We need a six-axis palletizing robot on its own pedestal, with a fork gripper, for printers and paper mills that still stack wrapped packs by hand. It takes 165 kg at the tool face, gripper included. One lift is a row of five packs, each 345 x 205 x 125 mm and 7 kg. The paper wrapping can't carry a pack's weight, and the packs are dusty. We sell about 400 a year through dealers, who install and service them, so the tool face has to be ISO 9409-1-125-6-M10. Grease, batteries and wear parts must be reachable with ordinary tools.

The robot picks rows up to 2.2 m from its swing axis, off conveyors 1 m high that run close past its foot. It stacks on 1,200 x 1,000 pallets that stand on rollers. The farthest row is 1.8 m out, with pack undersides anywhere from 0.5 to 2.0 m above the floor. Pallets stand all round, so there can't be a dead sector. A quarter turn with full load at full stretch should take no more than 2.5 s, and rows should land within 1 mm of the same place each time. The foot gets 1.7 x 1.3 m of floor, with the cables leaving at one side. The whole machine stays under 2.5 t, and a fork truck must be able to lift the arm off its pedestal. Protection is IP54. Nothing may drop if power or air fails. The customer has 200 V three-phase from our usual cabinet, and air at 5 bar.

We have the usual robot builder's shop for machining, gears, welding, sheet metal and assembly. Our suppliers do castings, forgings, mouldings, extrusions, springs, rubber, heat treatment and electronics.

## Design

## What the stack asks of the arm

With the tool level, a pack's underside hangs 539 mm below the wrist centre: 225 to the tool face and 314 through the gripper. The wrist therefore works from about 1.04 to 2.54 m above the floor.

I set the shoulder 285 mm out from the swing axis and 1,850 mm above the floor. The lower arm is 1,150 mm. The forearm is 1,225 mm with a 250 mm offset, so elbow to wrist is √(1,225² + 250²) = 1,250 mm. The shoulder leans 76° forward.

- Greatest wrist reach: 285 + 1,150 sin 76° + 1,250 = 2,651 mm.
- Reach with packs at 1.0 m: 2.50 m.
- Reach with packs at 0.5 m: 2.01 m. This is the tightest case.

The pedestal is 1,200 mm high, so the turret turns from 1,435 mm upwards, above packs on a 1 m conveyor. On the floor it would hit the conveyor. The price is at the bottom: the lowest pack underside is about 340 mm, so a pallet on the bare floor can't be filled.

## Choices that shape the machine

| Question | Taken | Rejected | Why |
|---|---|---|---|
| Shoulder's load | spring balancer | drive alone | 9.5 kN m at full stretch, against 4.8 rated |
| | | counterweight | 7.7 kN m at 0.5 m needs 1,570 kg |
| Wrist motors | behind the elbow | on the wrist | 32 kg x 9.81 x 1.23 m = 390 N m, a third of the elbow's spare torque |
| Holding packs | tines below, jaws and top clamp | jaws alone | at a dusty friction of 0.2, 2 x 160 x 0.2 = 64 N; a pack weighs 69 N |
| End of swing | tipping dog | fixed block | block and lug would take a sector out of the full turn |

## Torque, axis by axis

The three main axes share one type of servomotor, 28 N m rated, and about 200:1. At 85% efficiency that gives 0.85 x 28 x 201 = 4.78 kN m.

**Shoulder.** Three nested springs give 50 + 37 + 22 = 109 N/mm. They pull 13 kN with the arm upright and about 37 kN at full lean. There the lever is 0.21 m, which takes 7.7 of the 9.5 kN m. The hardest place is 30° backwards with the forearm level behind: by estimated link masses, 6.5 - 2.2 = 4.3 kN m with the tool level, 90% of rating. If the flange points straight back, the payload adds 1,620 N x 0.22 m = 0.36, which makes 97%.

**Elbow.** With the flange straight ahead, the payload gives 1,620 N x 1.47 m = 2.4 kN m. Wrist and forearm add about 1.3, so it holds 3.7 of 4.78.

**Swing.** Links and load at full stretch have an inertia of about 2,600 kg m², of which the payload is 165 x 2.65² = 1,160. Through their ratios, the motor's rotor and the centre gear add 0.006 x 201² + 0.12 x 47², about 500, which makes 3,100. A quarter turn at rated torque takes 2√(1.57 x 3,100 / 4,780) = 2.02 s and peaks at 89° a second.

**Wrist.** Motors of 12 N m give 930 N m at the roll, 1,400 at the bend and 640 at the twist. At full payload the load's centre may lie 930 / 1,620 = 0.57 m off the roll axis.

Bought cycloidal reducers carry each next link on their own main bearings, so most joints need only pilots and bolt rings in the castings. The bend axis has a second bearing on its far side.

## Three drives through one forearm

Spur pairs of 57 and 28 teeth turn three concentric shafts. The outer drives the roll reducer, the middle one the bend through bevels. The inner one passes the bend axis by two mitre pairs and a pair of transfer gears. The inner two shafts end in splines and tapered noses, because the wrist goes on blind. Lip seals keep the forearm dry between its two greased ends.

Gear teeth stay as hardened. Each gear is thinned by 0.05 module to make room for distortion. At the swing that is 0.3 mm of backlash on a 141 mm radius, divided by 47 in the reducer: 0.06 mm each way at full reach.

## Stopping a full turn

A lug on the turret tips the dog onto one of two urethane pads. At 110° a second, a hit carries ½ x 3,100 x 1.92² = 5.7 kJ. The pad, 100 x 60 x 85 mm, takes about 10 J/cm³, or 5.1 kJ. So the swing's top speed must come down to 95° a second, which leaves ½ x 3,100 x 1.66² = 4.3 kJ and costs a half turn about 0.1 s. A pad hit at speed is replaced.

Eight M20 screws of class 12.9 hold the base. They have 27 mm of thread in a 28 mm seat of S355.

## Carrying paper without tearing it

Ten tines slide 350 mm under the row. Each is a solid 30 x 20 bar, screwed on so that no weld softens it. An uneven load of 205 N, more than three times the even share, gives about 40 MPa at the front screw. Each jaw has two 32 mm cylinders, 800 N at 5 bar. The top clamp presses with 240 N. Profile rails under the side beams take the moments.

## Materials and processes at 400 a year

| Pieces | Material | Process | Effect on shape |
|---|---|---|---|
| Base, turret, lower arm, elbow housing, wrist and bend castings, balancer can and cap | ductile iron | sand casting, milling | 1.5° draft, cored rooms, raised pads |
| Forearm, gear lid | aluminium A356 | sand casting, milling | iron would weigh 2.6 times as much beyond the elbow |
| Gears, bevels, pins | 16MnCr5 | turning, hobbing or milling, case-hardening | splines stay unhardened |
| Roll shaft; bend and twist shafts | hardened shaft steel; 42CrMo4 | sawn from ground stock | shallow key seats in the tubes |
| Sleeves, spacers, tool flange | C45 | turning | |
| Balancer springs | spring steel | hot coiling | ground ends |
| Pedestal frame; its top | S235; S355 | sawn and cut, welded | seat milled after welding |
| Gripper frame, jaws, fork | aluminium 6061-T6 | sawn and laser-cut, welded | rail and flange seats milled after welding |
| Flat gaskets | NBR | laser cutting | |

Patterns suit this volume; dies for castings this large don't.

## Cables and hoses

The harness rises through an 88 mm sleeve in the swing axis. Half a turn over 400 mm of free length is 450° per metre, so it is made of loose, fine-stranded wires. Two outside loops pass shoulder and elbow. The tool hose has one loop for each wrist axis, which limits roll to ±205°, bend to ±120° and twist to ±200°.

## Building and servicing it

Base and turret are joined first, because the swing reducer's screws go in from under the base's deck. Together they go onto the pedestal, and the lower arm follows. The spring pack is closed in a press and goes into its can captive. Two jack screws then unload the rod, so its eye is pinned without force. Upper arm and wrist are built on the bench. Nipples fill the gear rooms, and the encoder batteries come out on their own lid.

## Check against the brief

The model that follows still swings at 110° a second; the robot can't be released until that is lowered.

| Target | Verdict |
|---|---|
| 165 kg | not shown yet: by estimated link masses the shoulder is at 90% of rating with the tool level; with the flange straight back, 97% leaves almost nothing for a load centre beyond the tool face. The masses must be worked out from the pieces, and the balancer strengthened if they run over |
| Row of five packs | met: gripper about 104 kg + 35 kg = 139 of 165 kg |
| 2.2 m pick-up | met, 2.50 m |
| 1.8 m at every layer | met, 2.01 m at the lowest |
| Full turn | met, ±180° |
| Quarter turn in 2.5 s | met by calculation, 2.02 s |
| Within 1 mm | to be tested; swing gears add 0.06 mm each way |
| Foot 1.7 x 1.3 m | met, 1.51 x 1.11 m; all cables leave on the connector side |
| Under 2.5 t | budget 1,750 kg; the pieces add up to about 2,000; to be weighed |
| Fork-truck lift | four pockets on the base; to be tested |
| Conveyors past the foot | met, turret turns above 1,435 mm |
| No drop | shoulder brake holds 43 x 201 = 8.6 kN m, against 4.7 at worst; check valves lock the gripper; to be tested |
| IP54 | open: the cable sleeve's upper mouth lets dust and water into the base and needs a boot round the harness; then to be tested |
| Service with ordinary tools | nipples, battery lid and hose clamps are on the outside; to be tested |
| Tool face, 200 V, 5 bar | met: six M10 on 125 mm with an 80 mm recess; 200 V motors; grip forces reckoned at 5 bar or less |

Weak spots still open:

- The balancer springs go from about 260 MPa upright up to about 750 MPa at full lean, so each lot needs a load test. Their fatigue life must be worked out before release, and the springs redrawn for less stress if it falls short.
- The hose and cable loops bend tightly near the ends of travel and are wear parts. Their radii and life need checking; a loop that fails gets more length or less travel.
- The wide gripper meets the forearm before the bend reaches its limits. The cell program must prevent that, with bend limits for this gripper that nobody has worked out so far.
- At the twist motor's 32 N m peak, a cross shaft's front bearing would see about 4.3 kN, above its static rating. The drive's peak has to be capped at 27 N m, just under 32 x 3.75 / 4.3 = 27.9; the model still has 32.

design.py (build123d, millimetres) builds the pieces and their assembly, and ends with product, the parts list, where each made piece names the folder of its shop programs. Its other words: bodies: what moves as one, the first standing still; joins: how the copies of a body hold; joints: a tree, each at 0 in the pose drawn; stops: copies that meet at the end of a range; loops: pins that close a linkage; couples: gears, screws, belts and cables; followers: pushed along until they touch; springs: their two ends; order: each copy with the way it comes from, and how far; show: about six seconds of the product at work; stands: false if it is held, hung or bolted down; mounted: what a wall, door or bench holds; pushed: stays until it is moved on; yearly: how many are made in a year; spec: the ratings, loads, sizes and flows of such a product; drives: what moves each axis; tools: tool points with their payload; harnesses: wires and cables with their ends, holds and runs, cut to length. Part 1 of 6:

FILE: design.py
"""Six-axis palletizing robot, 165 kg payload, on its pedestal, with a fork gripper."""

import functools
import math
from collections import namedtuple

from build123d import *


# ---------------------------------------------------------------- kinds of sizes
# kind: drill, ream, jig ream, tap, tap through, tap port; sink: (d, depth)
Holes = namedtuple("Holes", "plane spots d depth kind sink", defaults=("drill", None))
Seat = namedtuple("Seat", "plane steps")  # a machined face and its stepped bore: (d, depth), widest first
Round = namedtuple("Round", "start outside inside", defaults=((),))  # a turned piece: (d, z where that diameter ends)
Bar = namedtuple("Bar", "w h wall length start end", defaults=(0, 0))  # sawn box tube (h None: round; wall 0: solid), and the slant of its ends
Spur = namedtuple("Spur", "module teeth start end")
Spline = namedtuple("Spline", "module teeth start end")
Bevel = namedtuple("Bevel", "teeth mate face hub inside")  # hub and inside: (d, distance from the apex)
Key = namedtuple("Key", "shaft w h sunk length")
Bearing = namedtuple("Bearing", "bore d w")
Clamp = namedtuple("Clamp", "bore w h pitch sink", defaults=[2])
Shaft = namedtuple("Shaft", "key bore start seat end keys_at spline", defaults=(None,))  # full size as far as seat, ground to slide beyond it
Spring = namedtuple("Spring", "d wire coils free seat")  # seat: the height of its step on the piston
Ring = namedtuple("Ring", "pcd count screw")
Reducer = namedtuple("Reducer", "flange_d flange_t case pilot_d pilot_l body_d out_d out_z out spigot_d room_d bore")
Motor = namedtuple("Motor", "square flange_t length cap_d cap_h pilot_d ring shaft_l shoulder end_screw key")
Ram = namedtuple("Ram", "bore stroke side length cover pitch spigot rod rod_out thread thread_l")  # an air cylinder; rod_out: with the rod drawn in


def up(z, x=0, y=0):
    return Plane((x, y, z), (1, 0, 0), (0, 0, 1))


def down(z, x=0, y=0):
    return Plane((x, y, z), (1, 0, 0), (0, 0, -1))


def near(y, x=0, z=0):
    return Plane((x, y, z), (1, 0, 0), (0, -1, 0))


def far(y, x=0, z=0):
    return Plane((x, y, z), (1, 0, 0), (0, 1, 0))


def front(x, y=0, z=0):
    return Plane((x, y, z), (0, -1, 0), (-1, 0, 0))


def rear(x, y=0, z=0):
    return Plane((x, y, z), (0, 1, 0), (1, 0, 0))


def polar(r, angle, about=(0, 0)):
    return about[0] + r * math.cos(math.radians(angle)), about[1] + r * math.sin(math.radians(angle))


def circle(ring):
    """The places of a ring of screws, which straddle the x axis."""
    return [polar(ring.pcd / 2, (k + 0.5) * 360 / ring.count) for k in range(ring.count)]


def grid(us, vs):
    return [(u, v) for u in us for v in vs]


def both(size):
    return -size, size


def slanted(size, wall, across, along):
    """A square tube between two parallel faces that lie across apart, its ends along out of line."""
    slant = math.degrees(math.atan2(along, across))
    return Bar(size, size, wall, math.hypot(across, along), slant, slant)


def tapped(plane, ring, depth, kind="tap"):
    return Holes(plane, circle(ring), ring.screw, depth, kind)


def cleared(plane, ring, depth, sink=None):
    return Holes(plane, circle(ring), CLEARANCE[ring.screw], depth, "drill", sink)


def on_rim(plane, r, angle):
    """The plane that touches a round wall, at an angle from the x axis of a plane across it."""
    spot = plane.from_local_coords(polar(r, angle))
    return Plane(spot, plane.z_dir, spot - plane.origin)


def on_flank(plane, corners, high):
    """The middle of the first side of a drafted lug, so high above its root."""
    start, end = (plane.from_local_coords(corner[:2]) for corner in corners[:2])
    return Plane(Plane((start + end) / 2, end - start, (end - start).cross(plane.z_dir)).location * Rot(-DRAFT, 0, 0) * Pos(0, high))


def zero_hole(plane, r, angle):
    """Both rims of a joint have one. They line up at the axis' zero, where a gauge with two pins enters them."""
    return Holes(on_rim(plane, r, angle), [(0, 0)], 6, 8, "jig ream")


def port(plane, wall, spots=((0, 0),)):
    """For a grease nipple, or for the plug that is taken out to let the old grease go."""
    return Holes(plane, spots, 10, wall, "tap port")


# ---------------------------------------------------------------- standards
PITCH = {2: 0.4, 3: 0.5, 4: 0.7, 5: 0.8, 6: 1, 8: 1.25, 10: 1.5, 12: 1.75, 16: 2, 20: 2.5, 24: 3, 9.7: 0.907, 13.2: 1.337}  # the last: G1/8, G1/4
CLEARANCE = {3: 3.4, 4: 4.5, 5: 5.5, 6: 6.6, 8: 9, 10: 11, 12: 13.5, 16: 17.5, 20: 22}
HEAD = {3: (5.5, 2.5), 4: (7, 3), 5: (8.5, 4), 6: (10, 5), 8: (13, 6), 10: (16, 8), 12: (18, 10), 16: (24, 14), 20: (30, 17)}  # ISO 4762: head, key
PLAY = 0.04  # off a shaft or pilot that slides in
TIGHT = 0.03  # of a press fit
SLIP = 0.1  # round a dowel that only clocks a piece which a spigot or another dowel centres
SNUG = 0.012  # of a shaft in a bearing's inner ring
SEATED, CUPPED = 0.02, 0.06  # of a bore on a bearing's outer ring, and on a drawn cup or a bush
MILLED = 0.12  # more play where a link sits on a carrier's spigot, which centres no gear; the pilot bores of motors and reducers are H7
LEAD_IN = 0.5
RING_LEAD, RING_LEAD_ANGLE = 2, 30  # the cone by which an O-ring enters its bore: as slim as a chamfer mill cuts it
DRAFT = 1.5
SPOT = 2  # depth of a spot face in a casting
FIXTURE_D = 8.5  # holes for the screws that hold a casting on the mill
# Off each gear's teeth, as a share of the module. The flanks stay as hardened, so each pair has 0.1 module of backlash: room for 0.41 of radial
# error at the swing and 0.27 at module 2, where growth, ovality and the pilots' play come to 0.32 and 0.25 at worst.
# It moves the tool 0.06 each way at full reach
BACKLASH = 0.05
SPLINE_BACKLASH = 0.015  # off a shaft's teeth
SPLINE_PLAY = 0.02  # on each flank of a hub: it still slides on when it is 0.11 out of round
RUN_OUT, NECK_FILLET = 8, 1
SHIM = 0.5  # behind each bevel gear; chosen from 0.3 to 0.8 for the hardened pair, to leave 0.06 of backlash at its tightest tooth
PORT_THREAD_L, PLUG_L = 11, 8
# The stops meet 2 to 4 degrees past the controller's limits. A block of urethane takes 10 J a cm3 when it is squeezed to half, at 40 MPa.
# The pads of swing, shoulder and elbow stop the full load at full reach and speed. A pad that was hit at speed is changed
STOP_PADS, STOP_PAD_GRIP = {"Stop pad": (100, 60, 85), "Shoulder pad": (110, 60, 60), "Elbow pad": (60, 50, 45)}, 5

# ---------------------------------------------------------------- axes and pose
PEDESTAL_H = 1200
SHOULDER_OUT, SHOULDER_UP = 285, 650
LOWER_ARM = 1150
ELBOW_OFFSET, FOREARM = 250, 1225
WRIST_TO_FLANGE = 225
SWING, LEAN, DROOP, TOOL_TURN = -7.5, 50, 69, -1.5  # turret; lower arm from upright; forearm below level; gripper
SHOULDER_AT = (-SHOULDER_OUT, SHOULDER_UP)

# ---------------------------------------------------------------- bought units
KEY_35, KEY_24 = Key(35, 10, 8, 5, 50), Key(24, 8, 7, 4, 36)  # DIN 6885
KEY_40, KEY_25, KEY_15 = Key(40, 8, 7, 3, 36), Key(25, 6, 4, 2.5, 22), Key(15, 5, 5, 3, 18)  # shallow seats in the two tubes
BALL_6202, BALL_6804, BALL_6908, WRIST_NEEDLE = Bearing(15, 35, 11), Bearing(20, 32, 7), Bearing(40, 62, 12), Bearing(28, 35, 16)
BALL_6012, BALL_6824, NEEDLE = Bearing(60, 95, 18), Bearing(120, 150, 16), Bearing(40, 47, 20)
SLEEVE_SEAL, JOURNAL_SEAL = Bearing(100, 120, 12), Bearing(60, 80, 7)
SHAFT_SEALS = {"Roll": Bearing(40, 90, 8), "Bend": Bearing(40, 52, 5), "Twist": Bearing(15, 30, 5)}  # each runs on that shaft or its wheel
SHIMS = {15: 21, 20: 28, 40: 50}  # DIN 988: bore, outside
MAIN_MOTOR = Motor(180, 20, 265, 186, 45, 114.3, Ring(200, 4, 12), 79, 12, 10, KEY_35)  # flange 180, pilot 114.3
WRIST_MOTOR = Motor(130, 14, 215, 124, 38, 110, Ring(145, 4, 8), 58, 10, 8, KEY_24)  # flange 130, pilot 110
MOTOR_PILOT_L = 7
CAP_RIM = 8
SWING_REDUCER = Reducer(500, 30, Ring(470, 16, 12), 430, 20, 430, 340, 105, Ring(290, 12, 16), 200, 161, 104)
ARM_REDUCER = Reducer(370, 25, Ring(344, 24, 12), 310, 25, 290, 276, 90, Ring(236, 12, 16), 180, 66, 48)
WRIST_REDUCER = Reducer(220, 18, Ring(200, 12, 8), 170, 12, 178, 166, 60, Ring(142, 8, 10), 100, 57, 57)
TWIST_REDUCER = Reducer(180, 12, Ring(162, 12, 8), 126, 30, 140, 118, 31, Ring(100, 12, 8), 70, 66, 41)
REDUCERS = {"Swing": SWING_REDUCER, "Arm": ARM_REDUCER, "Wrist": WRIST_REDUCER, "Twist": TWIST_REDUCER}
SPIGOT_L = 4
O_RING_CORD, O_RING_GROOVE = 2, (1.6, 2.8)  # groove: depth, width
INPUT_HUB_RING = Ring(144, 6, 8)
ARM_INPUT_END, WRIST_INPUT_END = 36, 44
INPUT_RACE = (2, 2, 10)  # the bearing of a reducer's input: height, start and end

# ---------------------------------------------------------------- pedestal
PEDESTAL_W, PEDESTAL_D, PEDESTAL_Y = 1020, 880, -110
TOP_T, TOP_SEAT_T, FOOT_T, GUSSET_T = 30, 28, 20, 10  # the robot's seat is milled into the top after welding
POST = 150
LEG = Bar(POST, POST, 6, PEDESTAL_H - TOP_SEAT_T - FOOT_T)
LONG_RAIL, SHORT_RAIL = Bar(POST, POST, 6, PEDESTAL_W - 2 * POST), Bar(POST, POST, 6, PEDESTAL_D - 2 * POST)
FOOT_OUT, FOOT_IN, FOOT_W = 320, 95, 380  # from the leg's middle
ANCHORS = grid((165, 265), both(140))
ANCHOR_HOLES = Holes(up(FOOT_T), ANCHORS, CLEARANCE[20], FOOT_T)
KNEE, FOOT_RIB = (160, 190), (235, 260)

# ---------------------------------------------------------------- base
BASE_SQUARE, BASE_FOOT_T = 640, 32
DRUM_R, DRUM_H, BASE_WALL = 274, 230, 12
DECK_Z, DECK_T = 130, 26  # carries the swing reducer
BOX_W, BOX_H, BOX_Y = 500, 165, -470
HATCH, HATCH_Y, HATCH_Z = (270, 130), -365, 205
BASE_BOLTS = grid(both(270), both(175)) + grid(both(275), both(275))  # eight M20
BASE_SCREW_L, BASE_SCREW_TORQUE = 60, 600  # N m; the tips end just inside the pedestal's top, clear of the rear rail
BASE_DOWELS, DOWEL_D, DOWEL_HALF, DIAMOND_SHANK = [(-298, 0), (298, 0)], 16, 20, 12
TOP_SEAT_W = BASE_SQUARE + 10
TOP_HOLES = {"base": Holes(up(TOP_SEAT_T), BASE_BOLTS, 20, TOP_SEAT_T, "tap through"),
             **{name: Holes(up(TOP_SEAT_T), [spot], d - TIGHT, TOP_SEAT_T + 1, "ream")
                for name, spot, d in zip(("dowel", "diamond pin"), BASE_DOWELS, (DOWEL_D, DIAMOND_SHANK))}}
# The swing's stop: a lug of the turret tips a dog over onto one pad or the other, so that the axis has more than a full turn
DOG_PIVOT, DOG_W, DOG_L, DOG_T, DOG_TIP, DOG_PIN_D, DOG_PLAY = far(276, 0, 70), 60, 220, 30, 22, 32, 2  # its play covers the plate's tolerance
DOG_THREAD, DOG_THREAD_L, DOG_HEAD = 24, 40, (45, 20, 19)  # head: across, high, key
DOG_RIB, DOG_RIB_Z = (50, 72), 80  # inside the drum, round that thread
DOG_BOSS, DOG_PAD_AT, DOG_PAD_ROOM = [(140, 200, 12), (140, 244, 6), (220, 244, 12), (220, 315, 16)], 135, 4  # one half of the boss
DOG_RELIEF, DOG_RELIEF_AT, DOG_SWAY = (76, 42), (130, 55), 32
DOG_SIDES = [Plane(DOG_PIVOT.location * Rot(0, 0, side * DOG_TIP)) for side in both(1)]
DOG_CHEEKS = [Plane(lying.from_local_coords((side * (DOG_W / 2 + STOP_PADS["Stop pad"][2]), -DOG_PAD_AT, DOG_T / 2)), lying.y_dir, lying.x_dir * -side)
              for side, lying in zip(both(1), DOG_SIDES)]
DOG_HOLE = Holes(up(DOG_T), [(0, 0)], DOG_PIN_D + 0.5, DOG_T)
POCKET = Bar(200, 100, 8, 120)
POCKET_X, POCKET_Y, POCKET_ARM_T = 485, 295, 30
POCKET_SCREWS = [(-15, -68), (25, -68)]  # x from the corner bolt, y from POCKET_Y
BASE_SEAT = Seat(up(DECK_Z), [(SWING_REDUCER.spigot_d + MILLED, DECK_T + 2)])
PANEL, PANEL_T, PANEL_Z = (490, 150), 4, 82
PANEL_WINDOW, HATCH_WINDOW = (440, 116), (220, 100)
COVER_GASKET_T, SQUEEZED = 2, 0.8  # a flat gasket is drawn down to this share of its thickness
PANEL_SCREWS = grid((-230, -60, 150, 230), both(66))
HATCH_SCREWS = grid(both(120), both(50))
CLAMP_W, CLAMP_L, CLAMP_PITCH = 98, 30, 80
CLAMP = {"Cable clamp": Clamp(62, CLAMP_W, 75, CLAMP_PITCH),
         "Shoulder clamp": Clamp(56, CLAMP_W, 65, CLAMP_PITCH, 7),  # low, with sunk screws: the crank pin passes over it
         **{f"{name} clamp": Clamp(d, 60, 40, 44) for name, d in (("Trunk", 22), ("Turret", 18), ("Branch", 28), ("Hose", 29))}}
CLAMP_SCREWS, HOSE_CLAMP_SCREWS = (grid(both(CLAMP[name].pitch / 2), [0]) for name in ("Cable clamp", "Hose clamp"))
BASE_CLAMP = up(30, 0, -323)  # on the floor under the hatch, through which it is closed
SWING_DRAIN, DRAIN_Z, DRAIN_RIB, DRAIN_RING, GREASE_WAY_D = (160, 0), 108, (26, 10), 10, 8
BASE_HOLES = {
    "floor": Holes(up(BASE_FOOT_T), BASE_BOLTS, CLEARANCE[20], BASE_FOOT_T, "drill", (40, SPOT)),
    "dowels": Holes(down(0), BASE_DOWELS, DOWEL_D, DOWEL_HALF + 0.5, "ream"),
    "pockets": Holes(up(BASE_FOOT_T), [(sx * (275 + u), sy * (295 + v)) for sx, sy in grid(both(1), both(1)) for u, v in POCKET_SCREWS], 12,
                     BASE_FOOT_T, "tap through"),
    "reducer": cleared(down(DECK_Z - DECK_T), SWING_REDUCER.out, DECK_T, (28, SPOT)),
    "panel": Holes(near(BOX_Y, 0, PANEL_Z), PANEL_SCREWS, 6, 12, "tap"),
    "hatch": Holes(up(HATCH_Z, 0, HATCH_Y), HATCH_SCREWS, 6, 12, "tap"),
    "earth": Holes(up(BASE_WALL), grid([-62], (-408, -384, -360, -336)), 6, BASE_WALL, "tap through"),
    "clamp": Holes(BASE_CLAMP, HOSE_CLAMP_SCREWS, 6, 14, "tap"),
    "dog": Holes(DOG_PIVOT, [(0, 0)], DOG_THREAD, DOG_THREAD_L, "tap through"),
    **{name: Holes(cheek, [(0, 0)], 8, 16, "tap") for name, cheek in zip(("front stop", "rear stop"), DOG_CHEEKS)},
    # The swing's grease goes in at the turret, down through the reducer, and out through the deck and the drum's wall
    "drain": Holes(up(DECK_Z), [SWING_DRAIN], GREASE_WAY_D, DECK_Z - DRAIN_Z, "drill", (DRAIN_RING + 2 * O_RING_CORD, O_RING_GROOVE[0])),
    "swing outlet": port(rear(DRUM_R - 1.4, 0, DRAIN_Z), DRUM_R - SWING_DRAIN[0] - 1),
    "zero": zero_hole(up(DRUM_H - 14), DRUM_R - 3.5, 45),
}
POCKET_ARM_HOLES = Holes(up(POCKET_ARM_T), BASE_HOLES["pockets"].spots[-2:], CLEARANCE[12], POCKET_ARM_T)
SOCKET_W, SOCKET_H = 43, 28
SOCKETS = {"Power": (-180, 120, 130), "Signal": (-105, 93, 103)}  # housings 24B and 16B: place, length, pitch of the screws
HOOD_H, GLAND_D, GLAND_L = 72, 36, 26
AIR_INLET = (205, 0)
BATTERY_X, BATTERY_WINDOW, BATTERY_LID, BATTERY_LID_T = 55, (140, 84), (180, 104), 2
BATTERY_LID_SCREWS = grid(both(80), both(40))
BOARD, BOARD_T, BOARD_SCREWS = (130, 76), 1.6, grid(both(60), both(33))
CELL_HOLDERS, HOLDER_PEGS = grid((-56, 4), [-19]), [(2.75, 6), (49.25, -6)]
STANDOFF_D, STANDOFF_H = 4.2, 8
PANEL_HOLES = {
    "sockets": Holes(up(PANEL_T), [(x + u, v) for x, _, pitch in SOCKETS.values() for u, v in grid(both(16), both(pitch / 2))], 4, PANEL_T,
                     "tap through"),
    "battery": Holes(up(PANEL_T, BATTERY_X), BATTERY_LID_SCREWS, 4, PANEL_T, "tap through"),
}

# ---------------------------------------------------------------- turret
TURRET_Z = DECK_Z + SWING_REDUCER.out_z
DISC_R, DISC_TOP, GEAR_ROOM_TOP = 262, 323, 305
CENTRE_TEETH, SWING_TEETH = Spur(3, 94, 272, 297), Spur(3, 22, 81, 109)
SWING_MOTOR_ANGLE, SWING_MOTOR_Z = 73, 380
SWING_MOTOR_AT = polar(CENTRE_TEETH.module * (CENTRE_TEETH.teeth + SWING_TEETH.teeth) / 2, SWING_MOTOR_ANGLE)
SHOULDER_SEAT_Y, SEAT_TO_MOTOR, UPRIGHT_R = -35, 85, 208
TRUNNION_AT, TRUNNION_BOSS_R = (360, 608), 52
TRUNNION_BLOCK = (62, 66)  # wide, and high above the pin
BALANCER_Y, TRUNNION_HALF, CAN_HALF = -160, 160, 155  # to the turret's cast bosses and to the can's, which never touch
NEAR_CHEEK_Y, CHEEK_T, FAR_CHEEK_T, TRUNNION_BOSS_T = -330, 28, 38, 44
SHELF_Z, SHELF_T = 290, 26  # it passes over the swing's dog
NEAR_CHEEK = [(-105, 240, 25), (290, 240, 25), (290, 420, 60), (392, 578, 10), (344, 648, 10), (-70, 462, 40), (-118, 508, 20), (-170, 472, 20),
              (-165, 355, 50)]
STOP_WEB = [(-485, 600), (-550, 440, 20), (-542, 338, 20), (-330, 312, 30), (-250, 300)]  # carries the shoulder's two stops
STOP_WEB_T, SHOULDER_LUG_L, SHOULDER_PAD_AT = 20, 138, 107
LUG_CORES, LUG_CORE_D = [(-476, 375), (-283, 345)], 34
SHOULDER_LUGS = [[(-417, 424, 7), (-541, 421, 7), (-534, 346, 14), (-412, 344, 14)], [(-208, 357, 7), (-319, 412, 7), (-352, 346, 14), (-241, 292, 14)]]
SWING_LUG, SWING_LUG_R = [(-20, 238), (20, 238), (47, 312, 8), (-47, 312, 8)], 322
FAR_CHEEK = [(-70, 310), (-70, 590, 50), (190, 590, 50), (190, 310), (252, 310), (262, 430, 80), (392, 578, 10), (366, 650, 10),
             (210, 690, 200), (60, 715, 200), (-190, 822), *STOP_WEB]
TURRET_CLAMP = far(NEAR_CHEEK_Y, -134, 430).rotated((0, 75, 0))
TURRET_BRANCH, TURRET_TRUNK = up(SWING_MOTOR_Z, -86, 205), up(SWING_MOTOR_Z, -5, -188)
SHOULDER_ZERO, ELBOW_ZERO = 185, 22  # where the zero holes lie on the rims
PIN_RING = Ring(62, 4, 8)
TURRET_SEATS = {
    "swing": Seat(down(TURRET_Z), [(SWING_REDUCER.pilot_d, SWING_REDUCER.pilot_l + 2)]),
    "centre": Seat(down(GEAR_ROOM_TOP), [(BALL_6824.d - SEATED, BALL_6824.w), (140, 18), (SLEEVE_SEAL.d, 30), (104, 40)]),
    "swing motor": Seat(up(SWING_MOTOR_Z, *SWING_MOTOR_AT), [(MAIN_MOTOR.pilot_d, 10)]),
    "shoulder": Seat(near(SHOULDER_SEAT_Y, *SHOULDER_AT), [(ARM_REDUCER.pilot_d, ARM_REDUCER.pilot_l + 3)]),
    "shoulder motor": Seat(far(SHOULDER_SEAT_Y + SEAT_TO_MOTOR, *SHOULDER_AT), [(MAIN_MOTOR.pilot_d, 10)]),
    "near trunnion": Seat(near(BALANCER_Y - TRUNNION_HALF - TRUNNION_BOSS_T, *TRUNNION_AT), [(NEEDLE.bore, TRUNNION_BOSS_T)]),
    "far trunnion": Seat(far(BALANCER_Y + TRUNNION_HALF + TRUNNION_BOSS_T, *TRUNNION_AT), [(NEEDLE.bore, TRUNNION_BOSS_T)]),
}
TURRET_HOLES = {
    "swing": tapped(TURRET_SEATS["swing"].plane, SWING_REDUCER.case, 24),
    "swing motor": tapped(TURRET_SEATS["swing motor"].plane, MAIN_MOTOR.ring, 24),
    "shoulder": tapped(TURRET_SEATS["shoulder"].plane, ARM_REDUCER.case, 24),
    "shoulder motor": tapped(TURRET_SEATS["shoulder motor"].plane, MAIN_MOTOR.ring, 24),
    "near trunnion": tapped(TURRET_SEATS["near trunnion"].plane, PIN_RING, 16),
    "far trunnion": tapped(TURRET_SEATS["far trunnion"].plane, PIN_RING, 16),
    **{name: Holes(on_flank(near(0), lug, SHOULDER_PAD_AT), [(0, 0)], 8, 16, "tap") for name, lug in zip(("front stop", "rear stop"), SHOULDER_LUGS)},
    "swing zero": zero_hole(up(TURRET_Z + 14), DISC_R, 135),
    "shoulder zero": zero_hole(near(SHOULDER_SEAT_Y + 14, *SHOULDER_AT), UPRIGHT_R, SHOULDER_ZERO),
    "cheek": Holes(near(NEAR_CHEEK_Y - CHEEK_T, 15, 408), [polar(50 * k, 22) for k in range(4)], 8, 14, "tap"),
    "clamp": Holes(TURRET_CLAMP, CLAMP_SCREWS, 6, CHEEK_T, "tap through"),
    "branch": Holes(TURRET_BRANCH, HOSE_CLAMP_SCREWS, 6, 14, "tap"),
    "trunk": Holes(TURRET_TRUNK, HOSE_CLAMP_SCREWS, 6, 14, "tap"),
    "upright fixture": Holes(up(SHELF_Z + SHELF_T), grid((-25, 50, 125, 200), [-298]), FIXTURE_D, SHELF_T),
    "side fixture": Holes(near(0), [(-20, 700), (-20, 630), (55, 650), (130, 660), (250, 650)], FIXTURE_D, FAR_CHEEK_T),
    "ring fixture": Holes(near(SHOULDER_SEAT_Y - 3, *SHOULDER_AT), circle(ARM_REDUCER.case)[5:20:2], FIXTURE_D, 80),
    "swing grease": port(up(DISC_TOP), DISC_TOP - GEAR_ROOM_TOP, [(180, 70), (-85, 140)]),
    "swing vent": port(up(DISC_TOP), DISC_TOP - GEAR_ROOM_TOP, grid(both(150), [-90])),  # let the air out at the first filling
    "shoulder grease": port(far(18, *SHOULDER_AT), 25, [(-140, 0)]),
}
CENTRE_GEAR = Round(272, [(288, 297), (126, GEAR_ROOM_TOP), (BALL_6824.bore, GEAR_ROOM_TOP + BALL_6824.w)], [(120, 277), (106, 321)])
CABLE_SLEEVE = Round(118, [(150, DECK_Z - SPIGOT_L), (SWING_REDUCER.bore - PLAY, 140), (SLEEVE_SEAL.bore, 344)], [(88, 344)])
SLEEVE_RING = Ring(130, 4, 6)
SLEEVE_HOLES = cleared(down(CABLE_SLEEVE.start), SLEEVE_RING, 8)
SLEEVE_THREADS = tapped(up(SWING_REDUCER.out_z + SPIGOT_L), SLEEVE_RING, 15)
CENTRE_GEAR_HOLES = cleared(up(CENTRE_TEETH.end), INPUT_HUB_RING, 25, (14, 9))
GREASE_WAYS = cleared(up(CENTRE_TEETH.end), Ring(230, 4, 8), 25)
INPUT_HUB_HOLES = tapped(down(TURRET_Z - CENTRE_GEAR.start), INPUT_HUB_RING, 18)
END_WASHER = Round(0, [(50, 4)], [(CLEARANCE[10], 4)])
SWING_PINION = Round(MAIN_MOTOR.shoulder, [(55, SWING_TEETH.start), (72, SWING_TEETH.end)], [(KEY_35.shaft, SWING_TEETH.end)])

# ---------------------------------------------------------------- lower arm
ELBOW_SEAT_Y = -120
ARM_PARTING, ARM_FACE, ARM_WALL = -185, -238, 13
HUB_R, HUB_Y = 188, (-245, -76)
HEAD_R, HEAD_Y = 168, (-256, -161)
HUB_RECESS_R, HUB_FLANGE, HEAD_FLANGE = 151, 42, 25
ARM_ROWS = [(20, -172, 172, -84), (150, -208, 112, -84), (280, -238, 46, -84), (410, -256, 30, -88), (540, -262, 28, -108), (670, -262, 30, -138),
            (800, -254, 48, -156), (930, -238, 92, -166), (1060, -204, 140, -168), (1190, -156, 156, -168)]  # height, front, back, inner face
# The core's lowest rows follow the hollow of the back, and leave a thicker wall where the front stop strikes
ARM_ROOM_FOOT = [(95, -181, 135, -84), (150, -196, 108, -84), (215, -211, 69, -84)]
ARM_SHOULDER = 46  # the bevel along the back of the outer face
CRANK, CRANK_R, FORK_GAP = 215, 46, 60
STOP_NOSE_R = 14  # the far lug's tip, whose flank meets the shoulder's rear pad
FORK_SLOT = [(145, -125), (290, -125), (290, 125), (145, 125), (167, 0, 100)]
ARM_GATE = (70, 30)  # the flat at the hub's foot on which the runner is cut off
CRANK_STEP, CRANK_END_D = 112, 36  # the pin is thinner in the far lug
CORE_HOLES, CORE_HOLE_D = [(-110, 330), (-125, 590), (-105, 790)], 64  # in the inner face
ARM_PAD = 4
HUB_ISLAND, HEAD_ISLAND = -178, -250  # the faces inside the two rings of screws
HUB_OUTLET = polar(70, 85)
ARM_CLAMPS = [near(ARM_FACE - ARM_PAD, -100, 272), near(ARM_FACE - ARM_PAD, -92, 852).rotated((0, -35, 0))]
COVER_AT, COVER_L, COVER_W, COVER_H, COVER_FLANGE, COVER_T = (-135, 505), 250, 150, 58, 22, 2
COVER_SCREWS = grid(both(COVER_W / 2 + 13), both(100))
ARM_SEATS = {
    "shoulder": Seat(far(SHOULDER_SEAT_Y - ARM_REDUCER.out_z), [(ARM_REDUCER.spigot_d + MILLED, SPIGOT_L + 1)]),
    "elbow": Seat(far(ELBOW_SEAT_Y - ARM_REDUCER.out_z, 0, LOWER_ARM), [(ARM_REDUCER.spigot_d + MILLED, SPIGOT_L + 1)]),
    "crank": Seat(near(HUB_Y[0] - 1, CRANK), [(NEEDLE.bore, CRANK_STEP), (CRANK_END_D, 168)]),
}
ARM_HOLES = {
    "shoulder": cleared(near(SHOULDER_SEAT_Y - ARM_REDUCER.out_z - HUB_FLANGE - SPOT), ARM_REDUCER.out, HUB_FLANGE + SPOT, (27, SPOT)),
    "elbow": cleared(near(ELBOW_SEAT_Y - ARM_REDUCER.out_z - HEAD_FLANGE - SPOT, 0, LOWER_ARM), ARM_REDUCER.out, HEAD_FLANGE + SPOT, (27, SPOT)),
    # These also drain the beam
    "fixture": Holes(near(ARM_FACE), [(x, z + v) for x, z in CORE_HOLES for v in both(14)], FIXTURE_D, ARM_WALL + 2),
    "crank": tapped(ARM_SEATS["crank"].plane, PIN_RING, 16),
    # The grease goes in on the motor's side, and must cross the discs, the main bearing and the carrier to come out here
    **{f"{name} outlet": port(near(island, 0, z), ARM_SEATS[name].plane.origin.Y - SPIGOT_L - 1 - island, [HUB_OUTLET])
       for name, island, z in (("shoulder", HUB_ISLAND, 0), ("elbow", HEAD_ISLAND, LOWER_ARM))},
    "shoulder zero": zero_hole(near(HUB_Y[1] - 14), HUB_R - 2.5, SHOULDER_ZERO),
    "elbow zero": zero_hole(near(HEAD_Y[1] - 14, 0, LOWER_ARM), HEAD_R, ELBOW_ZERO),
    "cover": Holes(near(ARM_FACE - ARM_PAD, *COVER_AT), COVER_SCREWS, 6, 12, "tap"),
    "lower clamp": Holes(ARM_CLAMPS[0], CLAMP_SCREWS, 6, ARM_PAD + ARM_WALL, "tap through"),
    "upper clamp": Holes(ARM_CLAMPS[1], CLAMP_SCREWS, 6, ARM_PAD + ARM_WALL, "tap through"),
}

# ---------------------------------------------------------------- balancer: z runs from the trunnions to the crank pin
CRANK_AT = polar(CRANK, LEAN, SHOULDER_AT)
BALANCER_SPAN = math.dist(CRANK_AT, TRUNNION_AT)
CAN_R, CAN_WALL, CAN_BACK, CAN_FRONT, CAN_FLOOR = 136, 9, -262, 292, 14
CAN_SQUARE, CAN_COLLAR, CAP_T, CAP_BOSS = 278, 100, 24, 44
CAP_RING = Ring(304, 4, 16)
GUIDE_RING = Ring(36, 4, 6)
ROD, ROD_THREAD, ROD_THREAD_L, ROD_DRILL_L = Bar(45, None, 10, 570), (30, 2), 40, 54
EYE_R, EYE_W, EYE_NECK = 38, 50, 60
EYE_STUB, EYE_BEVEL = 10, 8  # the neck's round end, bevelled for a butt weld through the rod's whole wall
EYE_OUTLINE = [(-EYE_NECK, -30), (-20, -EYE_R, 30), (EYE_R, -EYE_R, EYE_R - 2), (EYE_R, EYE_R, EYE_R - 2), (-20, EYE_R, 30), (-EYE_NECK, 30)]
EYE_SEAL = Bearing(NEEDLE.bore, NEEDLE.d, 4)  # one outside each of the eye's two needle bearings
EYE_SEAT, EYE_END = Seat(up(EYE_W), [(NEEDLE.d - CUPPED, EYE_W)]), front(-EYE_NECK, 0, EYE_W / 2)
PISTON_T, PISTON_STEP, PISTON_HUB = 22, 28, 34
PISTON_Z = BALANCER_SPAN - EYE_NECK - ROD.length - PISTON_HUB
GUIDE_D = 16
PISTON = Round(0, [(246, PISTON_T), (138, PISTON_STEP), (98, PISTON_HUB), (27, PISTON_HUB + 4), (ROD_THREAD[0], 68)], [(22, 25), (GUIDE_D + 1, 68)])
GUIDE_ROD = Round(CAN_BACK - 8, [(50, CAN_BACK), (20 - PLAY, CAN_BACK + CAN_FLOOR), (GUIDE_D - 2 * PLAY, 30)])
# Both bushes carry their own lubricant, and a wiper keeps dust from the front one
GUIDE_BUSH = Round(-3, [(29, 0), (22 + CUPPED, 22)], [(GUIDE_D + CUPPED, 22)])
ROD_BUSH = Round(-5, [(70, 0), (55 + CUPPED, 35)], [(ROD.w + 0.1, 35)])
ROD_WIPER = Bearing(ROD.w, 55, 7)
# The rod is drawn onto the piston's shoulder with 450 N m, about 80 kN, twice the springs' greatest pull; the neck then feels 19 MPa of each
# stroke. The pair is first tightened on the bench and reamed together for the pin that locks it
LOCK_PIN, LOCK_PIN_IN, LOCK_PIN_AT = (4, 30), 12, [(0, (ROD.w + ROD_THREAD[0]) / 4)]
PISTON_HOLES = {"pegs": Holes(down(0), grid(both(100), [0]), 12, 12, "jig ream"),
                "pin": Holes(down(0), LOCK_PIN_AT, LOCK_PIN[0] - TIGHT, PISTON_HUB + 1, "ream")}
ROD_PIN_HOLE = Holes(down(0), LOCK_PIN_AT, LOCK_PIN[0] - TIGHT, LOCK_PIN_IN + 1, "jig ream")
# Of silicon-chromium steel, with ground ends, shot-peened and preset.
# Nested, and wound in opposite hands. 110 N/mm together: 13 kN with the arm upright; 37 kN and 750 MPa at full lean
SPRINGS = {"Outer": Spring(242, 25, 7.5, 630, PISTON_T), "Inner": Spring(182, 20, 10, 620, PISTON_T), "Core": Spring(132, 15, 14, 600, PISTON_STEP)}
PIN_FLANGE_D, PIN_FLANGE_T = 84, 8
# The can hangs in two spherical plain bearings, ISO 12240-1 series E, which follow the cheeks as the springs' pull twists them.
# The pins' shoulders hold it sideways by the inner rings
SPHERICAL, SPHERICAL_BALL_D, SPHERICAL_OUTER_W, TRUNNION_PLAY = Bearing(30, 47, 22), 40.7, 18, 0.5
TRUNNION_STEP = TRUNNION_BOSS_T + TRUNNION_HALF - CAN_HALF - (SPHERICAL.w - SPHERICAL_OUTER_W) / 2 - TRUNNION_PLAY
TRUNNION_PIN = Round(-PIN_FLANGE_T, [(PIN_FLANGE_D, 0), (NEEDLE.bore - PLAY, TRUNNION_STEP),
                                     (SPHERICAL.bore - PLAY / 2, TRUNNION_STEP + TRUNNION_PLAY + SPHERICAL.w)])
TRUNNION_BORE = [(SPHERICAL.d - SEATED, SPHERICAL_OUTER_W), (40, SPHERICAL.w)]
# The far lug is bored from its own side, so the pin has more play there
CRANK_PIN = Round(-PIN_FLANGE_T, [(PIN_FLANGE_D, 0), (NEEDLE.bore - PLAY, CRANK_STEP), (CRANK_END_D - 0.3, 160)])
PIN_HOLES = cleared(down(-PIN_FLANGE_T), PIN_RING, PIN_FLANGE_T)
GUIDE_ROD_HOLES = cleared(down(GUIDE_ROD.start), GUIDE_RING, 8)
CAN_SEATS = {
    "mouth": Seat(up(CAN_FRONT), [(260, 8)]),
    "guide": Seat(down(CAN_BACK), [(20, CAN_FLOOR)]),
    "near": Seat(near(-CAN_HALF), TRUNNION_BORE),
    "far": Seat(far(CAN_HALF), TRUNNION_BORE),
}
CAN_HOLES = {"cap": tapped(up(CAN_FRONT), CAP_RING, 32), "guide": tapped(down(CAN_BACK), GUIDE_RING, CAN_FLOOR, "tap through"),
             "jack": Holes(down(CAN_BACK), grid(both(36), [0]), 10, CAN_FLOOR, "tap through")}  # for two screws that lift the piston
CAP_SEAT, CAP_SPIGOT = Seat(down(0), [(55, CAP_BOSS)]), (259.9, 246, 6)
CAP_HOLES = cleared(up(CAP_T + SPOT), CAP_RING, CAP_T + SPOT, (28, SPOT))

# ---------------------------------------------------------------- elbow housing and forearm: -x runs to the wrist
ELBOW_RING_R, ELBOW_RING_T = 200, 50
GEARBOX_X, GEARBOX_L, GEAR_ROOM_X, GEAR_ROOM_L, NOSE_X, NOSE_R = -72, 134, -102, 88, -250, 100
GEARBOX = [(-137, -20, 30), (-70, -152, 22), (70, -152, 22), (137, -20, 30), (137, 122, 24), (-137, 122, 24)]
WHEEL_TEETH, PINION_TEETH, WRIST_MODULE = 57, 28, 2
MOTOR_SPREAD = WRIST_MODULE * (WHEEL_TEETH + PINION_TEETH) / 2
GEAR_STEP = 24  # from one pair's plane to the next
WRIST_MOTOR_ANGLE = {"roll": 142, "bend": 38, "twist": 270}
MOTOR_PAD, TWIST_PAD = 188, 133
WRIST_MOTOR_SEAT = {axis: rear(GEARBOX_X + GEAR_STEP * (axis == "twist"), *polar(MOTOR_SPREAD, angle, (0, ELBOW_OFFSET)))
                    for axis, angle in WRIST_MOTOR_ANGLE.items()}
FOREARM_RING, FOREARM_SPIGOT, FOREARM_FLANGE_T = Ring(172, 12, 10), (130, 25), 22
FOREARM_SEAL, FOREARM_DOWEL = rear(NOSE_X + 14), [(0, FOREARM_RING.pcd / 2)]
BELL_WALL_X, BELL_WALL_T = -924, 16  # shuts the roll reducer's grease room
FOREARM_R, FOREARM_WALL, BELL_R, BELL_X = 69, 13, 120, -950
ELBOW_LUG = [(-127, 209, 7), (-92, 275, 7), (-116, 287, 12), (-150, 258, 10), (-209, 252, 12), (-209, 199, 7), (-135, 199, 7)]
ELBOW_LUG_Y, ELBOW_LUG_L, ELBOW_PAD_AT = -90, 131, 100  # it takes the arm on its first side and on its sixth
ZERO_PAD = on_rim(near(ELBOW_SEAT_Y + ELBOW_RING_T / 2 - 4), ELBOW_RING_R + 6, ELBOW_ZERO)
BRACKET_AT, BRACKET_T, BRACKET_W, BRACKET_OUT, BRACKET_WEB, BRACKET_HEEL = (-135, 314), 6, 64, 200, 34, 18
BRACKET_SCREWS = [(-18, 0), (18, 0)]
BRACKET_HOLES = Holes(Plane((0, BRACKET_WEB, BRACKET_OUT - 53), (0, 0, 1), (0, -1, 0)), CLAMP_SCREWS, 6, BRACKET_T, "tap through")
ELBOW_BRANCH = up(ELBOW_OFFSET + 126, -135)
ELBOW_SEATS = {
    "elbow": Seat(near(ELBOW_SEAT_Y), [(ARM_REDUCER.pilot_d, ARM_REDUCER.pilot_l + 3)]),
    "elbow motor": Seat(far(ELBOW_SEAT_Y + SEAT_TO_MOTOR), [(MAIN_MOTOR.pilot_d, 10)]),
    "nose": Seat(front(NOSE_X, 0, ELBOW_OFFSET), [(FOREARM_SPIGOT[0], 62)]),
    "shaft": Seat(front(GEAR_ROOM_X, 0, ELBOW_OFFSET), [(BALL_6202.d - SEATED, BALL_6202.w), (28, BALL_6202.w + 2)]),
    **{axis: Seat(plane, [(WRIST_MOTOR.pilot_d, 9)]) for axis, plane in WRIST_MOTOR_SEAT.items()},
}
ELBOW_HOLES = {
    "elbow": tapped(near(ELBOW_SEAT_Y), ARM_REDUCER.case, 24),
    "elbow motor": tapped(ELBOW_SEATS["elbow motor"].plane, MAIN_MOTOR.ring, 24),
    "nose": tapped(ELBOW_SEATS["nose"].plane, FOREARM_RING, 22),
    **{axis: tapped(plane, WRIST_MOTOR.ring, 13) for axis, plane in WRIST_MOTOR_SEAT.items()},
    **{name: Holes(on_flank(near(ELBOW_LUG_Y), ELBOW_LUG[k:], ELBOW_PAD_AT), [(0, 0)], 8, 16, "tap")
       for name, k in (("rear stop", 0), ("front stop", 5))},
    "zero": Holes(ZERO_PAD, [(0, 0)], 6, 8, "jig ream"),
    "dowel": Holes(ELBOW_SEATS["nose"].plane, FOREARM_DOWEL, 10 - TIGHT, 13, "ream"),
    "bracket": Holes(near(-140, *BRACKET_AT), BRACKET_SCREWS, 8, 14, "tap"),
    "branch": Holes(ELBOW_BRANCH, HOSE_CLAMP_SCREWS, 6, 14, "tap"),
    "fixture": Holes(far(ELBOW_SEAT_Y + ELBOW_RING_T), [polar(178, a) for a in range(-90, 91, 30)], FIXTURE_D, ELBOW_RING_T + 4),
    "elbow grease": port(far(ELBOW_SEAT_Y + ELBOW_RING_T), 22, [(0, 130)]),
    "gear grease": port(front(GEARBOX_X - GEARBOX_L, 0, ELBOW_OFFSET), 18, [(-88, 74)]),
    "gear outlet": port(front(GEARBOX_X - GEARBOX_L, 0, ELBOW_OFFSET), 18, [(88, 74)]),
}
RIG_PAD_Z, RIG_PADS, RIG_SCREWS = 80, (-390, -580), [(0, -20), (0, 20)]
# The four bearings of the long shafts stand in one row, and their outer rings slide, but for the first. A wave spring in the forearm presses
# on the last with 300 N, and takes up 0.6 of scatter each way with 60 N more or less
WAVE_SPRING, WAVE_FREE, WAVE_STRIP, WAVES, SPRING_SHIM = Bearing(85, 94, 3), 6, 0.8, 4, Bearing(75, 95, 1)
SHAFT_SEAT_L = BALL_6012.w + WAVE_SPRING.w + SPRING_SHIM.w
FOREARM_SEATS = {
    "bearing": Seat(rear(NOSE_X + FOREARM_SPIGOT[1]), [(BALL_6012.d, SHAFT_SEAT_L), (SHAFT_SEALS["Roll"].d, SHAFT_SEAT_L + 10)]),
    "bell": Seat(front(BELL_X), [(WRIST_REDUCER.pilot_d, WRIST_REDUCER.pilot_l + 1)]),
    "seal": Seat(front(BELL_WALL_X), [(SHAFT_SEALS["Roll"].d, 9)]),
}
FOREARM_HOLES = {
    "flange": cleared(rear(NOSE_X), FOREARM_RING, FOREARM_FLANGE_T),
    "dowel": Holes(rear(NOSE_X), FOREARM_DOWEL, 10 + SLIP, 12, "ream"),
    "bell": tapped(front(BELL_X), WRIST_REDUCER.case, 20),
    "zero": zero_hole(rear(BELL_X + 12), BELL_R, 90),
    **{f"roll {end}": port(on_rim(rear(BELL_WALL_X - 7), BELL_R, angle), 41) for end, angle in (("grease", 0), ("outlet", 210))},
    "outrigger": Holes(up(RIG_PAD_Z), [(x + u, v) for x in RIG_PADS for u, v in RIG_SCREWS], 8, 14, "tap"),
}
# The wheels' and long shafts' z runs forward from the gear room's back wall
TWIST_TEETH, BEND_TEETH, ROLL_TEETH = (Spur(WRIST_MODULE, WHEEL_TEETH, 2 + k * GEAR_STEP, 20 + k * GEAR_STEP) for k in range(3))
WHEEL_D, PINION_D = WRIST_MODULE * (WHEEL_TEETH + 2), WRIST_MODULE * (PINION_TEETH + 2)
TWIST_WHEEL = Round(0, [(23, TWIST_TEETH.start), (WHEEL_D, TWIST_TEETH.end), (23, BEND_TEETH.start)], [(KEY_15.shaft - TIGHT, 26)])
BEND_WHEEL = Round(BEND_TEETH.start, [(WHEEL_D, BEND_TEETH.end), (46, ROLL_TEETH.start), (BALL_6908.bore + SNUG, 68)],
                   [(BALL_6202.d, 37), (SHAFT_SEALS["Twist"].d, 43), (KEY_25.shaft - TIGHT, 68)])
ROLL_WHEEL = Round(ROLL_TEETH.start, [(WHEEL_D, ROLL_TEETH.end), (70, 123), (BALL_6012.bore + SNUG, 141)],
                   [(BALL_6908.d, 62), (SHAFT_SEALS["Bend"].d, 68), (46, 72), (KEY_40.shaft - TIGHT, 141)])
SHORT_TEETH, LONG_TEETH = Spur(WRIST_MODULE, PINION_TEETH, 55, 75), Spur(WRIST_MODULE, PINION_TEETH, 55 + GEAR_STEP, 75 + GEAR_STEP)
SHORT_PINION, LONG_PINION = (Round(WRIST_MOTOR.shoulder, [(40, t.start), (PINION_D, t.end)], [(KEY_24.shaft, t.end)])
                             for t in (SHORT_TEETH, LONG_TEETH))
# Hubs that slide on sit on involute splines of 20 degrees: 28 teeth on the shaft of 15, 48 on that of 25. Each lies outside its gear's case,
# and stays tough. Both long shafts end in a tapered nose that finds the hub
TWIST_SPLINE, BEND_SPLINE = Spline(0.5, 28, 1030, 1066), Spline(0.5, 48, 1000, 1022)
NOSE_L, NOSE_TAPER = 10, 1.5
TWIST_SHAFT = Shaft(KEY_15, 0, -11, 37, TWIST_SPLINE.end + NOSE_L, (13,), TWIST_SPLINE)
BEND_SHAFT = Shaft(KEY_25, 17, 44, 68, BEND_SPLINE.end + NOSE_L, (57,), BEND_SPLINE)
ROLL_SHAFT = Shaft(KEY_40, 30, 72, 141, 888, (106, 864))
CROSS_SPLINE = Spline(0.5, 27, 130, 142)
TWIST_HUB_BORE, BEND_HUB_BORE, CROSS_HUB_BORE = (spline.module * (spline.teeth - 2) for spline in (TWIST_SPLINE, BEND_SPLINE, CROSS_SPLINE))

# ---------------------------------------------------------------- wrist, from its centre
WRIST_FLANGE_X, WRIST_FLANGE_T, WRIST_FLANGE_R = FOREARM + BELL_X - WRIST_REDUCER.out_z, 15, 85
NECK_R, BARREL_R, BARREL_ROOM_R = 44, 58, 49
BEND_SEAT_Y, SLEEVE_SEAT_Y = 75, -64
# Two clamps, on the neck and on the bend's axis, part the tool hose into three loops: one each for roll, bend and twist
WRIST_CLAMP, WRIST_CLAMP_PAD = far(62, 160), (64, 32)
HOSE_BRACKET_OUT, HOSE_SLANT = 125, 60
HOSE_BRACKET_HOLES = Holes(near(BRACKET_WEB, 0, HOSE_BRACKET_OUT - 36).rotated((0, -HOSE_SLANT, 0)), HOSE_CLAMP_SCREWS, 6, BRACKET_T, "tap through")
TRANSFER_TEETH = Spur(2, 55, 112, 128)
TRANSFER = TRANSFER_TEETH.module * TRANSFER_TEETH.teeth  # between the cross shafts
CASE_R, CASE_ROOM_R, CASE_Y, CASE_FLOOR_Y, LID_H = 75, 61, (-140, -79), -108, 20
TWIST_SEAT_Z, TWIST_BARREL_R, TWIST_BARREL_TOP, HUMP_R = -176, 94, -141, 37
BEND_ARM_Y, BEND_ARM_T, BEND_ARM_R = BEND_SEAT_Y + WRIST_REDUCER.out_z, 24, 90
PAD_Z, PAD_W, PAD_H, PAD_L = -147, 124, 56, 85
PAD_SCREWS, PAD_DOWELS = grid(both(44), both(14)), [(-16, 0), (16, 0)]
CROSS_RING, PINION_SLEEVE_RING = Ring(72, 4, 5), Ring(86, 4, 6)
LID_SCREWS = [polar(68, a) for a in (0, 60, 120, 180)] + [polar(68, a, (0, -TRANSFER)) for a in (180, 240, 300, 360)]
GASKET_T = 0.5
BEVEL_MODULE, BEVEL_ROOT = 3, 1.2  # straight teeth, cut with end mills and left as hardened
MITRE_FACE, MITRE_SEAT, BEND_BEVEL_KEY = 21, 46, 88
MITRE = Bevel(18, 18, 10, [(29, MITRE_SEAT - SHIM)], [(16, 34), (TWIST_HUB_BORE, MITRE_SEAT - SHIM)])
TWIST_PINION = Bevel(18, 18, 10, [(WRIST_NEEDLE.bore - PLAY / 2, 55), (24, 80 - SHIM), (BALL_6804.bore + SNUG, 87)],
                     [(16, 57), (TWIST_HUB_BORE, 87)])
CROSS_SHAFT = Bevel(18, 18, 10, [(29, 40), (SHIMS[15], MITRE_SEAT - SHIM), (BALL_6202.bore, 108), (BALL_6202.bore - PLAY / 2, CROSS_SPLINE.start - 2),
                                 (CROSS_SPLINE.module * (CROSS_SPLINE.teeth + 2), CROSS_SPLINE.end)], [])
BEND_PINION = Bevel(20, 30, 12, [(46, 54 - SHIM), (BALL_6908.bore, 104), (37.5, 107), (40, 118)],
                    [(WRIST_NEEDLE.d - TIGHT, 53), (32.8, 80), (BALL_6804.d - SEATED, 87), (29, 89), (BEND_HUB_BORE, 118)])
BEND_BEVEL = Bevel(30, 20, 12, [(72, 40), (50, BEND_SEAT_Y - WRIST_REDUCER.pilot_l - SHIM), (KEY_40.shaft - PLAY, 114)], [])
PINION_SLEEVE = Round(54, [(70 - PLAY, 196), (99, 204)], [(BALL_6908.d - SEATED, 66), (56, 90), (BALL_6908.d - SEATED, 102), (62.8, 204)])
PINION_SPACER = Round(66, [(46, 90)], [(40.2, 90)])
NUT_SPACER = Round(102, [(46, 106)], [(40.2, 106)])  # the lock nut presses through it on the inner ring alone
CROSS_SLEEVE = Round(MITRE_SEAT, [(60 - PLAY, -SLEEVE_SEAT_Y), (82, 71), (BALL_6012.bore, 108)],
                     [(BALL_6202.d - SEATED, 57), (30, 97), (BALL_6202.d - SEATED, 108)])
CROSS_SEAL = (60, 56)  # pilot, and the height of its O-ring
CROSS_SPACER = Round(57, [(21, 97)], [(15.2, 97)])
# Its ground bore centres it; the spline lies in a hub beyond the teeth
TRANSFER_GEAR = Round(108, [(23, TRANSFER_TEETH.start), (TRANSFER + 4, TRANSFER_TEETH.end), (26, CROSS_SPLINE.end + 0.5)],
                      [(BALL_6202.bore, CROSS_SPLINE.start), (CROSS_HUB_BORE, CROSS_SPLINE.end + 0.5)])
LOCK_NUT, LOCK_NUT_PINS = Bearing(40, 58, 11), Ring(50, 4, 4)  # M40 x 1.5; a pin socket turns it by its face, down the sleeve
BEND_BEVEL_END = Holes(up(BEND_BEVEL.hub[-1][1]), [(0, 0)], 10, 20, "tap")
CROSS_SHAFT_END = Holes(up(CROSS_SPLINE.end), [(0, 0)], 5, 12, "tap")
TWIST_INPUT_END = Holes(down(MITRE_FACE + 0.5), [(0, 0)], 5, 12, "tap")
PINION_SLEEVE_HOLES = cleared(up(204), PINION_SLEEVE_RING, 8)
CROSS_SLEEVE_HOLES = cleared(up(71), CROSS_RING, 7)
WRIST_SEATS = {
    "roll": Seat(rear(WRIST_FLANGE_X), [(WRIST_REDUCER.spigot_d, 19), (70, 85)]),
    "bend": Seat(far(BEND_SEAT_Y), [(WRIST_REDUCER.pilot_d, WRIST_REDUCER.pilot_l + 1)]),
    "sleeve": Seat(near(SLEEVE_SEAT_Y), [(60, 22)]),
}
WRIST_HOLES = {
    "roll": cleared(rear(WRIST_FLANGE_X), WRIST_REDUCER.out, WRIST_FLANGE_T),
    "pinion sleeve": tapped(rear(WRIST_FLANGE_X - 19), PINION_SLEEVE_RING, 10),
    "bend": tapped(far(BEND_SEAT_Y), WRIST_REDUCER.case, 23, "tap through"),
    "sleeve": tapped(near(SLEEVE_SEAT_Y), CROSS_RING, 11),
    "roll zero": zero_hole(rear(WRIST_FLANGE_X - WRIST_FLANGE_T / 2), WRIST_FLANGE_R, 90),
    "bend zero": zero_hole(near(BEND_SEAT_Y - 10), WRIST_REDUCER.flange_d / 2, 90),
    "outlet": Holes(front(-BARREL_R, -20), [(0, 0)], 10, PORT_THREAD_L, "tap through"),
    "clamp": Holes(WRIST_CLAMP, HOSE_CLAMP_SCREWS, 6, 14, "tap"),
}
BEND_SEATS = {
    "twist": Seat(down(TWIST_SEAT_Z), [(TWIST_REDUCER.pilot_d, TWIST_REDUCER.pilot_l + 1)]),
    "journal": Seat(near(CASE_FLOOR_Y), [(BALL_6012.d - SEATED, BALL_6012.w), (JOURNAL_SEAL.d, 26), (64, 30)]),
    "sleeve": Seat(near(CASE_FLOOR_Y, 0, -TRANSFER), [(84, SLEEVE_SEAT_Y - CASE_FLOOR_Y), (60, 66)]),
}
BEND_HOLES = {
    "twist": tapped(down(TWIST_SEAT_Z), TWIST_REDUCER.case, 15),
    "sleeve": tapped(near(SLEEVE_SEAT_Y, 0, -TRANSFER), CROSS_RING, 11),
    "lid": Holes(near(CASE_Y[0]), LID_SCREWS, 5, 12, "tap"),
    "pad": Holes(far(BEND_ARM_Y, 0, PAD_Z), PAD_SCREWS, 12, 22, "tap"),
    "dowels": Holes(far(BEND_ARM_Y, 0, PAD_Z), PAD_DOWELS, 10 - TIGHT, 13, "ream"),
    "zero": zero_hole(up(TWIST_SEAT_Z + 9), TWIST_BARREL_R, 180),
    "case grease": port(rear(CASE_R, CASE_FLOOR_Y - 14, -TRANSFER / 2), 14),
    "case outlet": port(front(-CASE_R, CASE_FLOOR_Y - 14, -TRANSFER / 2), 14),
    "twist grease": port(rear(HUMP_R + 7, 10, 8 - TRANSFER), 15),
    "twist outlet": port(front(-HUMP_R - 7, 10, 8 - TRANSFER), 15),
}
BEND_ARM_HOLES = {
    "reducer": cleared(far(BEND_ARM_Y + BEND_ARM_T), WRIST_REDUCER.out, BEND_ARM_T, (18, 10)),
    "pad": Holes(far(BEND_ARM_Y + BEND_ARM_T, 0, PAD_Z), PAD_SCREWS, CLEARANCE[12], BEND_ARM_T, "drill", (20, 12)),
    **{name: Holes(near(BEND_ARM_Y, 0, PAD_Z), [spot], d, 12, "ream")
       for name, spot, d in zip(("first dowel", "second dowel"), PAD_DOWELS, (10, 10 + SLIP))},
    "grease": port(far(BEND_ARM_Y + BEND_ARM_T), BEND_ARM_T - SPIGOT_L - 1, [(0, -36)]),
    "bracket": Holes(far(BEND_ARM_Y + BEND_ARM_T), BRACKET_SCREWS, 8, 12, "tap"),
    "zero": zero_hole(near(BEND_ARM_Y + 10), BEND_ARM_R, 180),
}
BEND_ARM_SEAT = Seat(near(BEND_ARM_Y), [(WRIST_REDUCER.spigot_d, SPIGOT_L + 1)])
LID_HOLES = Holes(up(LID_H), LID_SCREWS, CLEARANCE[5], LID_H, "drill", (10, 9))
# Tool face: ISO 9409-1-125-6-M10, with its recess 80 H7 and dowel hole 10 H7
FLANGE_T = WRIST_TO_FLANGE + TWIST_SEAT_Z - TWIST_REDUCER.out_z
TOOL_RING, TOOL_RECESS = Ring(125, 6, 10), 80
TOOL_BOLTS, TOOL_DOWEL = [polar(TOOL_RING.pcd / 2, 60 * k) for k in range(TOOL_RING.count)], [polar(TOOL_RING.pcd / 2, 30)]
END_CAP = (47, 4)
FLANGE_ZERO = 45  # at the twist's zero the gripper's hose clamp stands beside the bend arm, and the hose is unwound
TOOL_FLANGE = Round(0, [(160, FLANGE_T)], [(TOOL_RECESS, 8), (END_CAP[0], FLANGE_T - SPIGOT_L - 1), (TWIST_REDUCER.spigot_d, FLANGE_T)])
FLANGE_HOLES = {
    "reducer": cleared(down(0), TWIST_REDUCER.out, FLANGE_T, (15, 9)),
    "tool": Holes(down(0), TOOL_BOLTS, TOOL_RING.screw, FLANGE_T, "tap through"),
    "dowel": Holes(down(0), TOOL_DOWEL, 10, FLANGE_T, "ream"),
    "zero": zero_hole(up(FLANGE_T / 2), TOOL_FLANGE.outside[0][0] / 2, FLANGE_ZERO),
}

# ---------------------------------------------------------------- hose outrigger, on the forearm's axis
RIG_TUBE, RIG_RISE, RIG_APEX_X, RIG_TIP_X = 20, 285, -470, -925
RIG_FOOT, RIG_FOOT_T, RIG_TAB = (290, 70), 8, (130, 40)
RIG_CLAMP_Y, RIG_CLAMP_TURN = 90, 70
RIG_CLAMP_HOLES = Holes(up(RIG_FOOT_T, RIG_APEX_X, RIG_CLAMP_Y).rotated((0, 0, RIG_CLAMP_TURN)), HOSE_CLAMP_SCREWS, 6, RIG_FOOT_T, "tap through")
STRUT_RUN, STAY_RUN, STAY_X = 85, 195, -606
RIG_BOOM = Bar(RIG_TUBE, RIG_TUBE, 2, 485)
RIG_STRUT, RIG_STAY = (slanted(RIG_TUBE, 2, RIG_RISE, run) for run in (STRUT_RUN, STAY_RUN))
RIG_EYE_D, RIG_EYE_BORE, RIG_EYE_AT = 70, 46, (0, -42)
GROMMET_D, GROMMET_BORE, GROMMET_LIP = 56, 32, 12

# ---------------------------------------------------------------- gripper, from the tool face
ADAPTER, ADAPTER_T, ADAPTER_SLOT, ADAPTER_SLOTS = (480, 330), 15, (95, 32), grid(both(142), (-68, 0, 68))
ADAPTER_SEAT_D, ADAPTER_SEAT_T = 170, 14  # faced for the tool flange after welding
TUBE, FRAME_X, FRAME_Y = 40, 470, (-435, 1250)
SIDE_BEAM = Bar(TUBE, 60, 4, FRAME_Y[1] - FRAME_Y[0])
CROSS_TUBE, CROSS_YS = Bar(TUBE, TUBE, 4, 2 * FRAME_X - TUBE), (-410, -115, 115, 340, 910)
TIE_X, CROSS_TIE_X, TIE_BRIDGE, TIE_MOUNT_H = -85, 170, 12, 7
TIE_HOLE = Holes(down(-TUBE / 2, CROSS_TUBE.length / 2 + TIE_X), [(0, 0)], 4, CROSS_TUBE.wall, "tap through")
CROSS_TIE_HOLE = TIE_HOLE._replace(plane=down(-TUBE / 2, CROSS_TUBE.length / 2 + CROSS_TIE_X).rotated((0, 0, 90)))
LIGHT = 30
KING_POST, END_POST = Bar(LIGHT, LIGHT, 2, 150), Bar(LIGHT, LIGHT, 2, 45)
TRUSS_YS, MID_POST_Y, BRACE_FROM = (-410, 1100), 520, (215, 108)
PLATE_T, SIDE_DECK, SIDE_DECK_X = 8, (170, 250), 350
POST_STAY_FOOT, POST_STAY_T = 45, 12
FRAME_Z, BEAM_Z = -ADAPTER_SEAT_T, -ADAPTER_SEAT_T - SIDE_BEAM.h / 2
# A lower deck guards the jaws and the packs' ends: two slotted plates in front, with an open gap between them, and a wing on either side
LOW_Z = -140
SLOT_PLATE, SLOT_PLATE_AT, SLOT = (420, 92), (270, -430), (375, 38)
SLOT_RIB_T, SLOT_RIB_X, SLOT_RIB_FRONT, SLOT_RIB_TOP = 12, 78, -545, FRAME_Z + 20
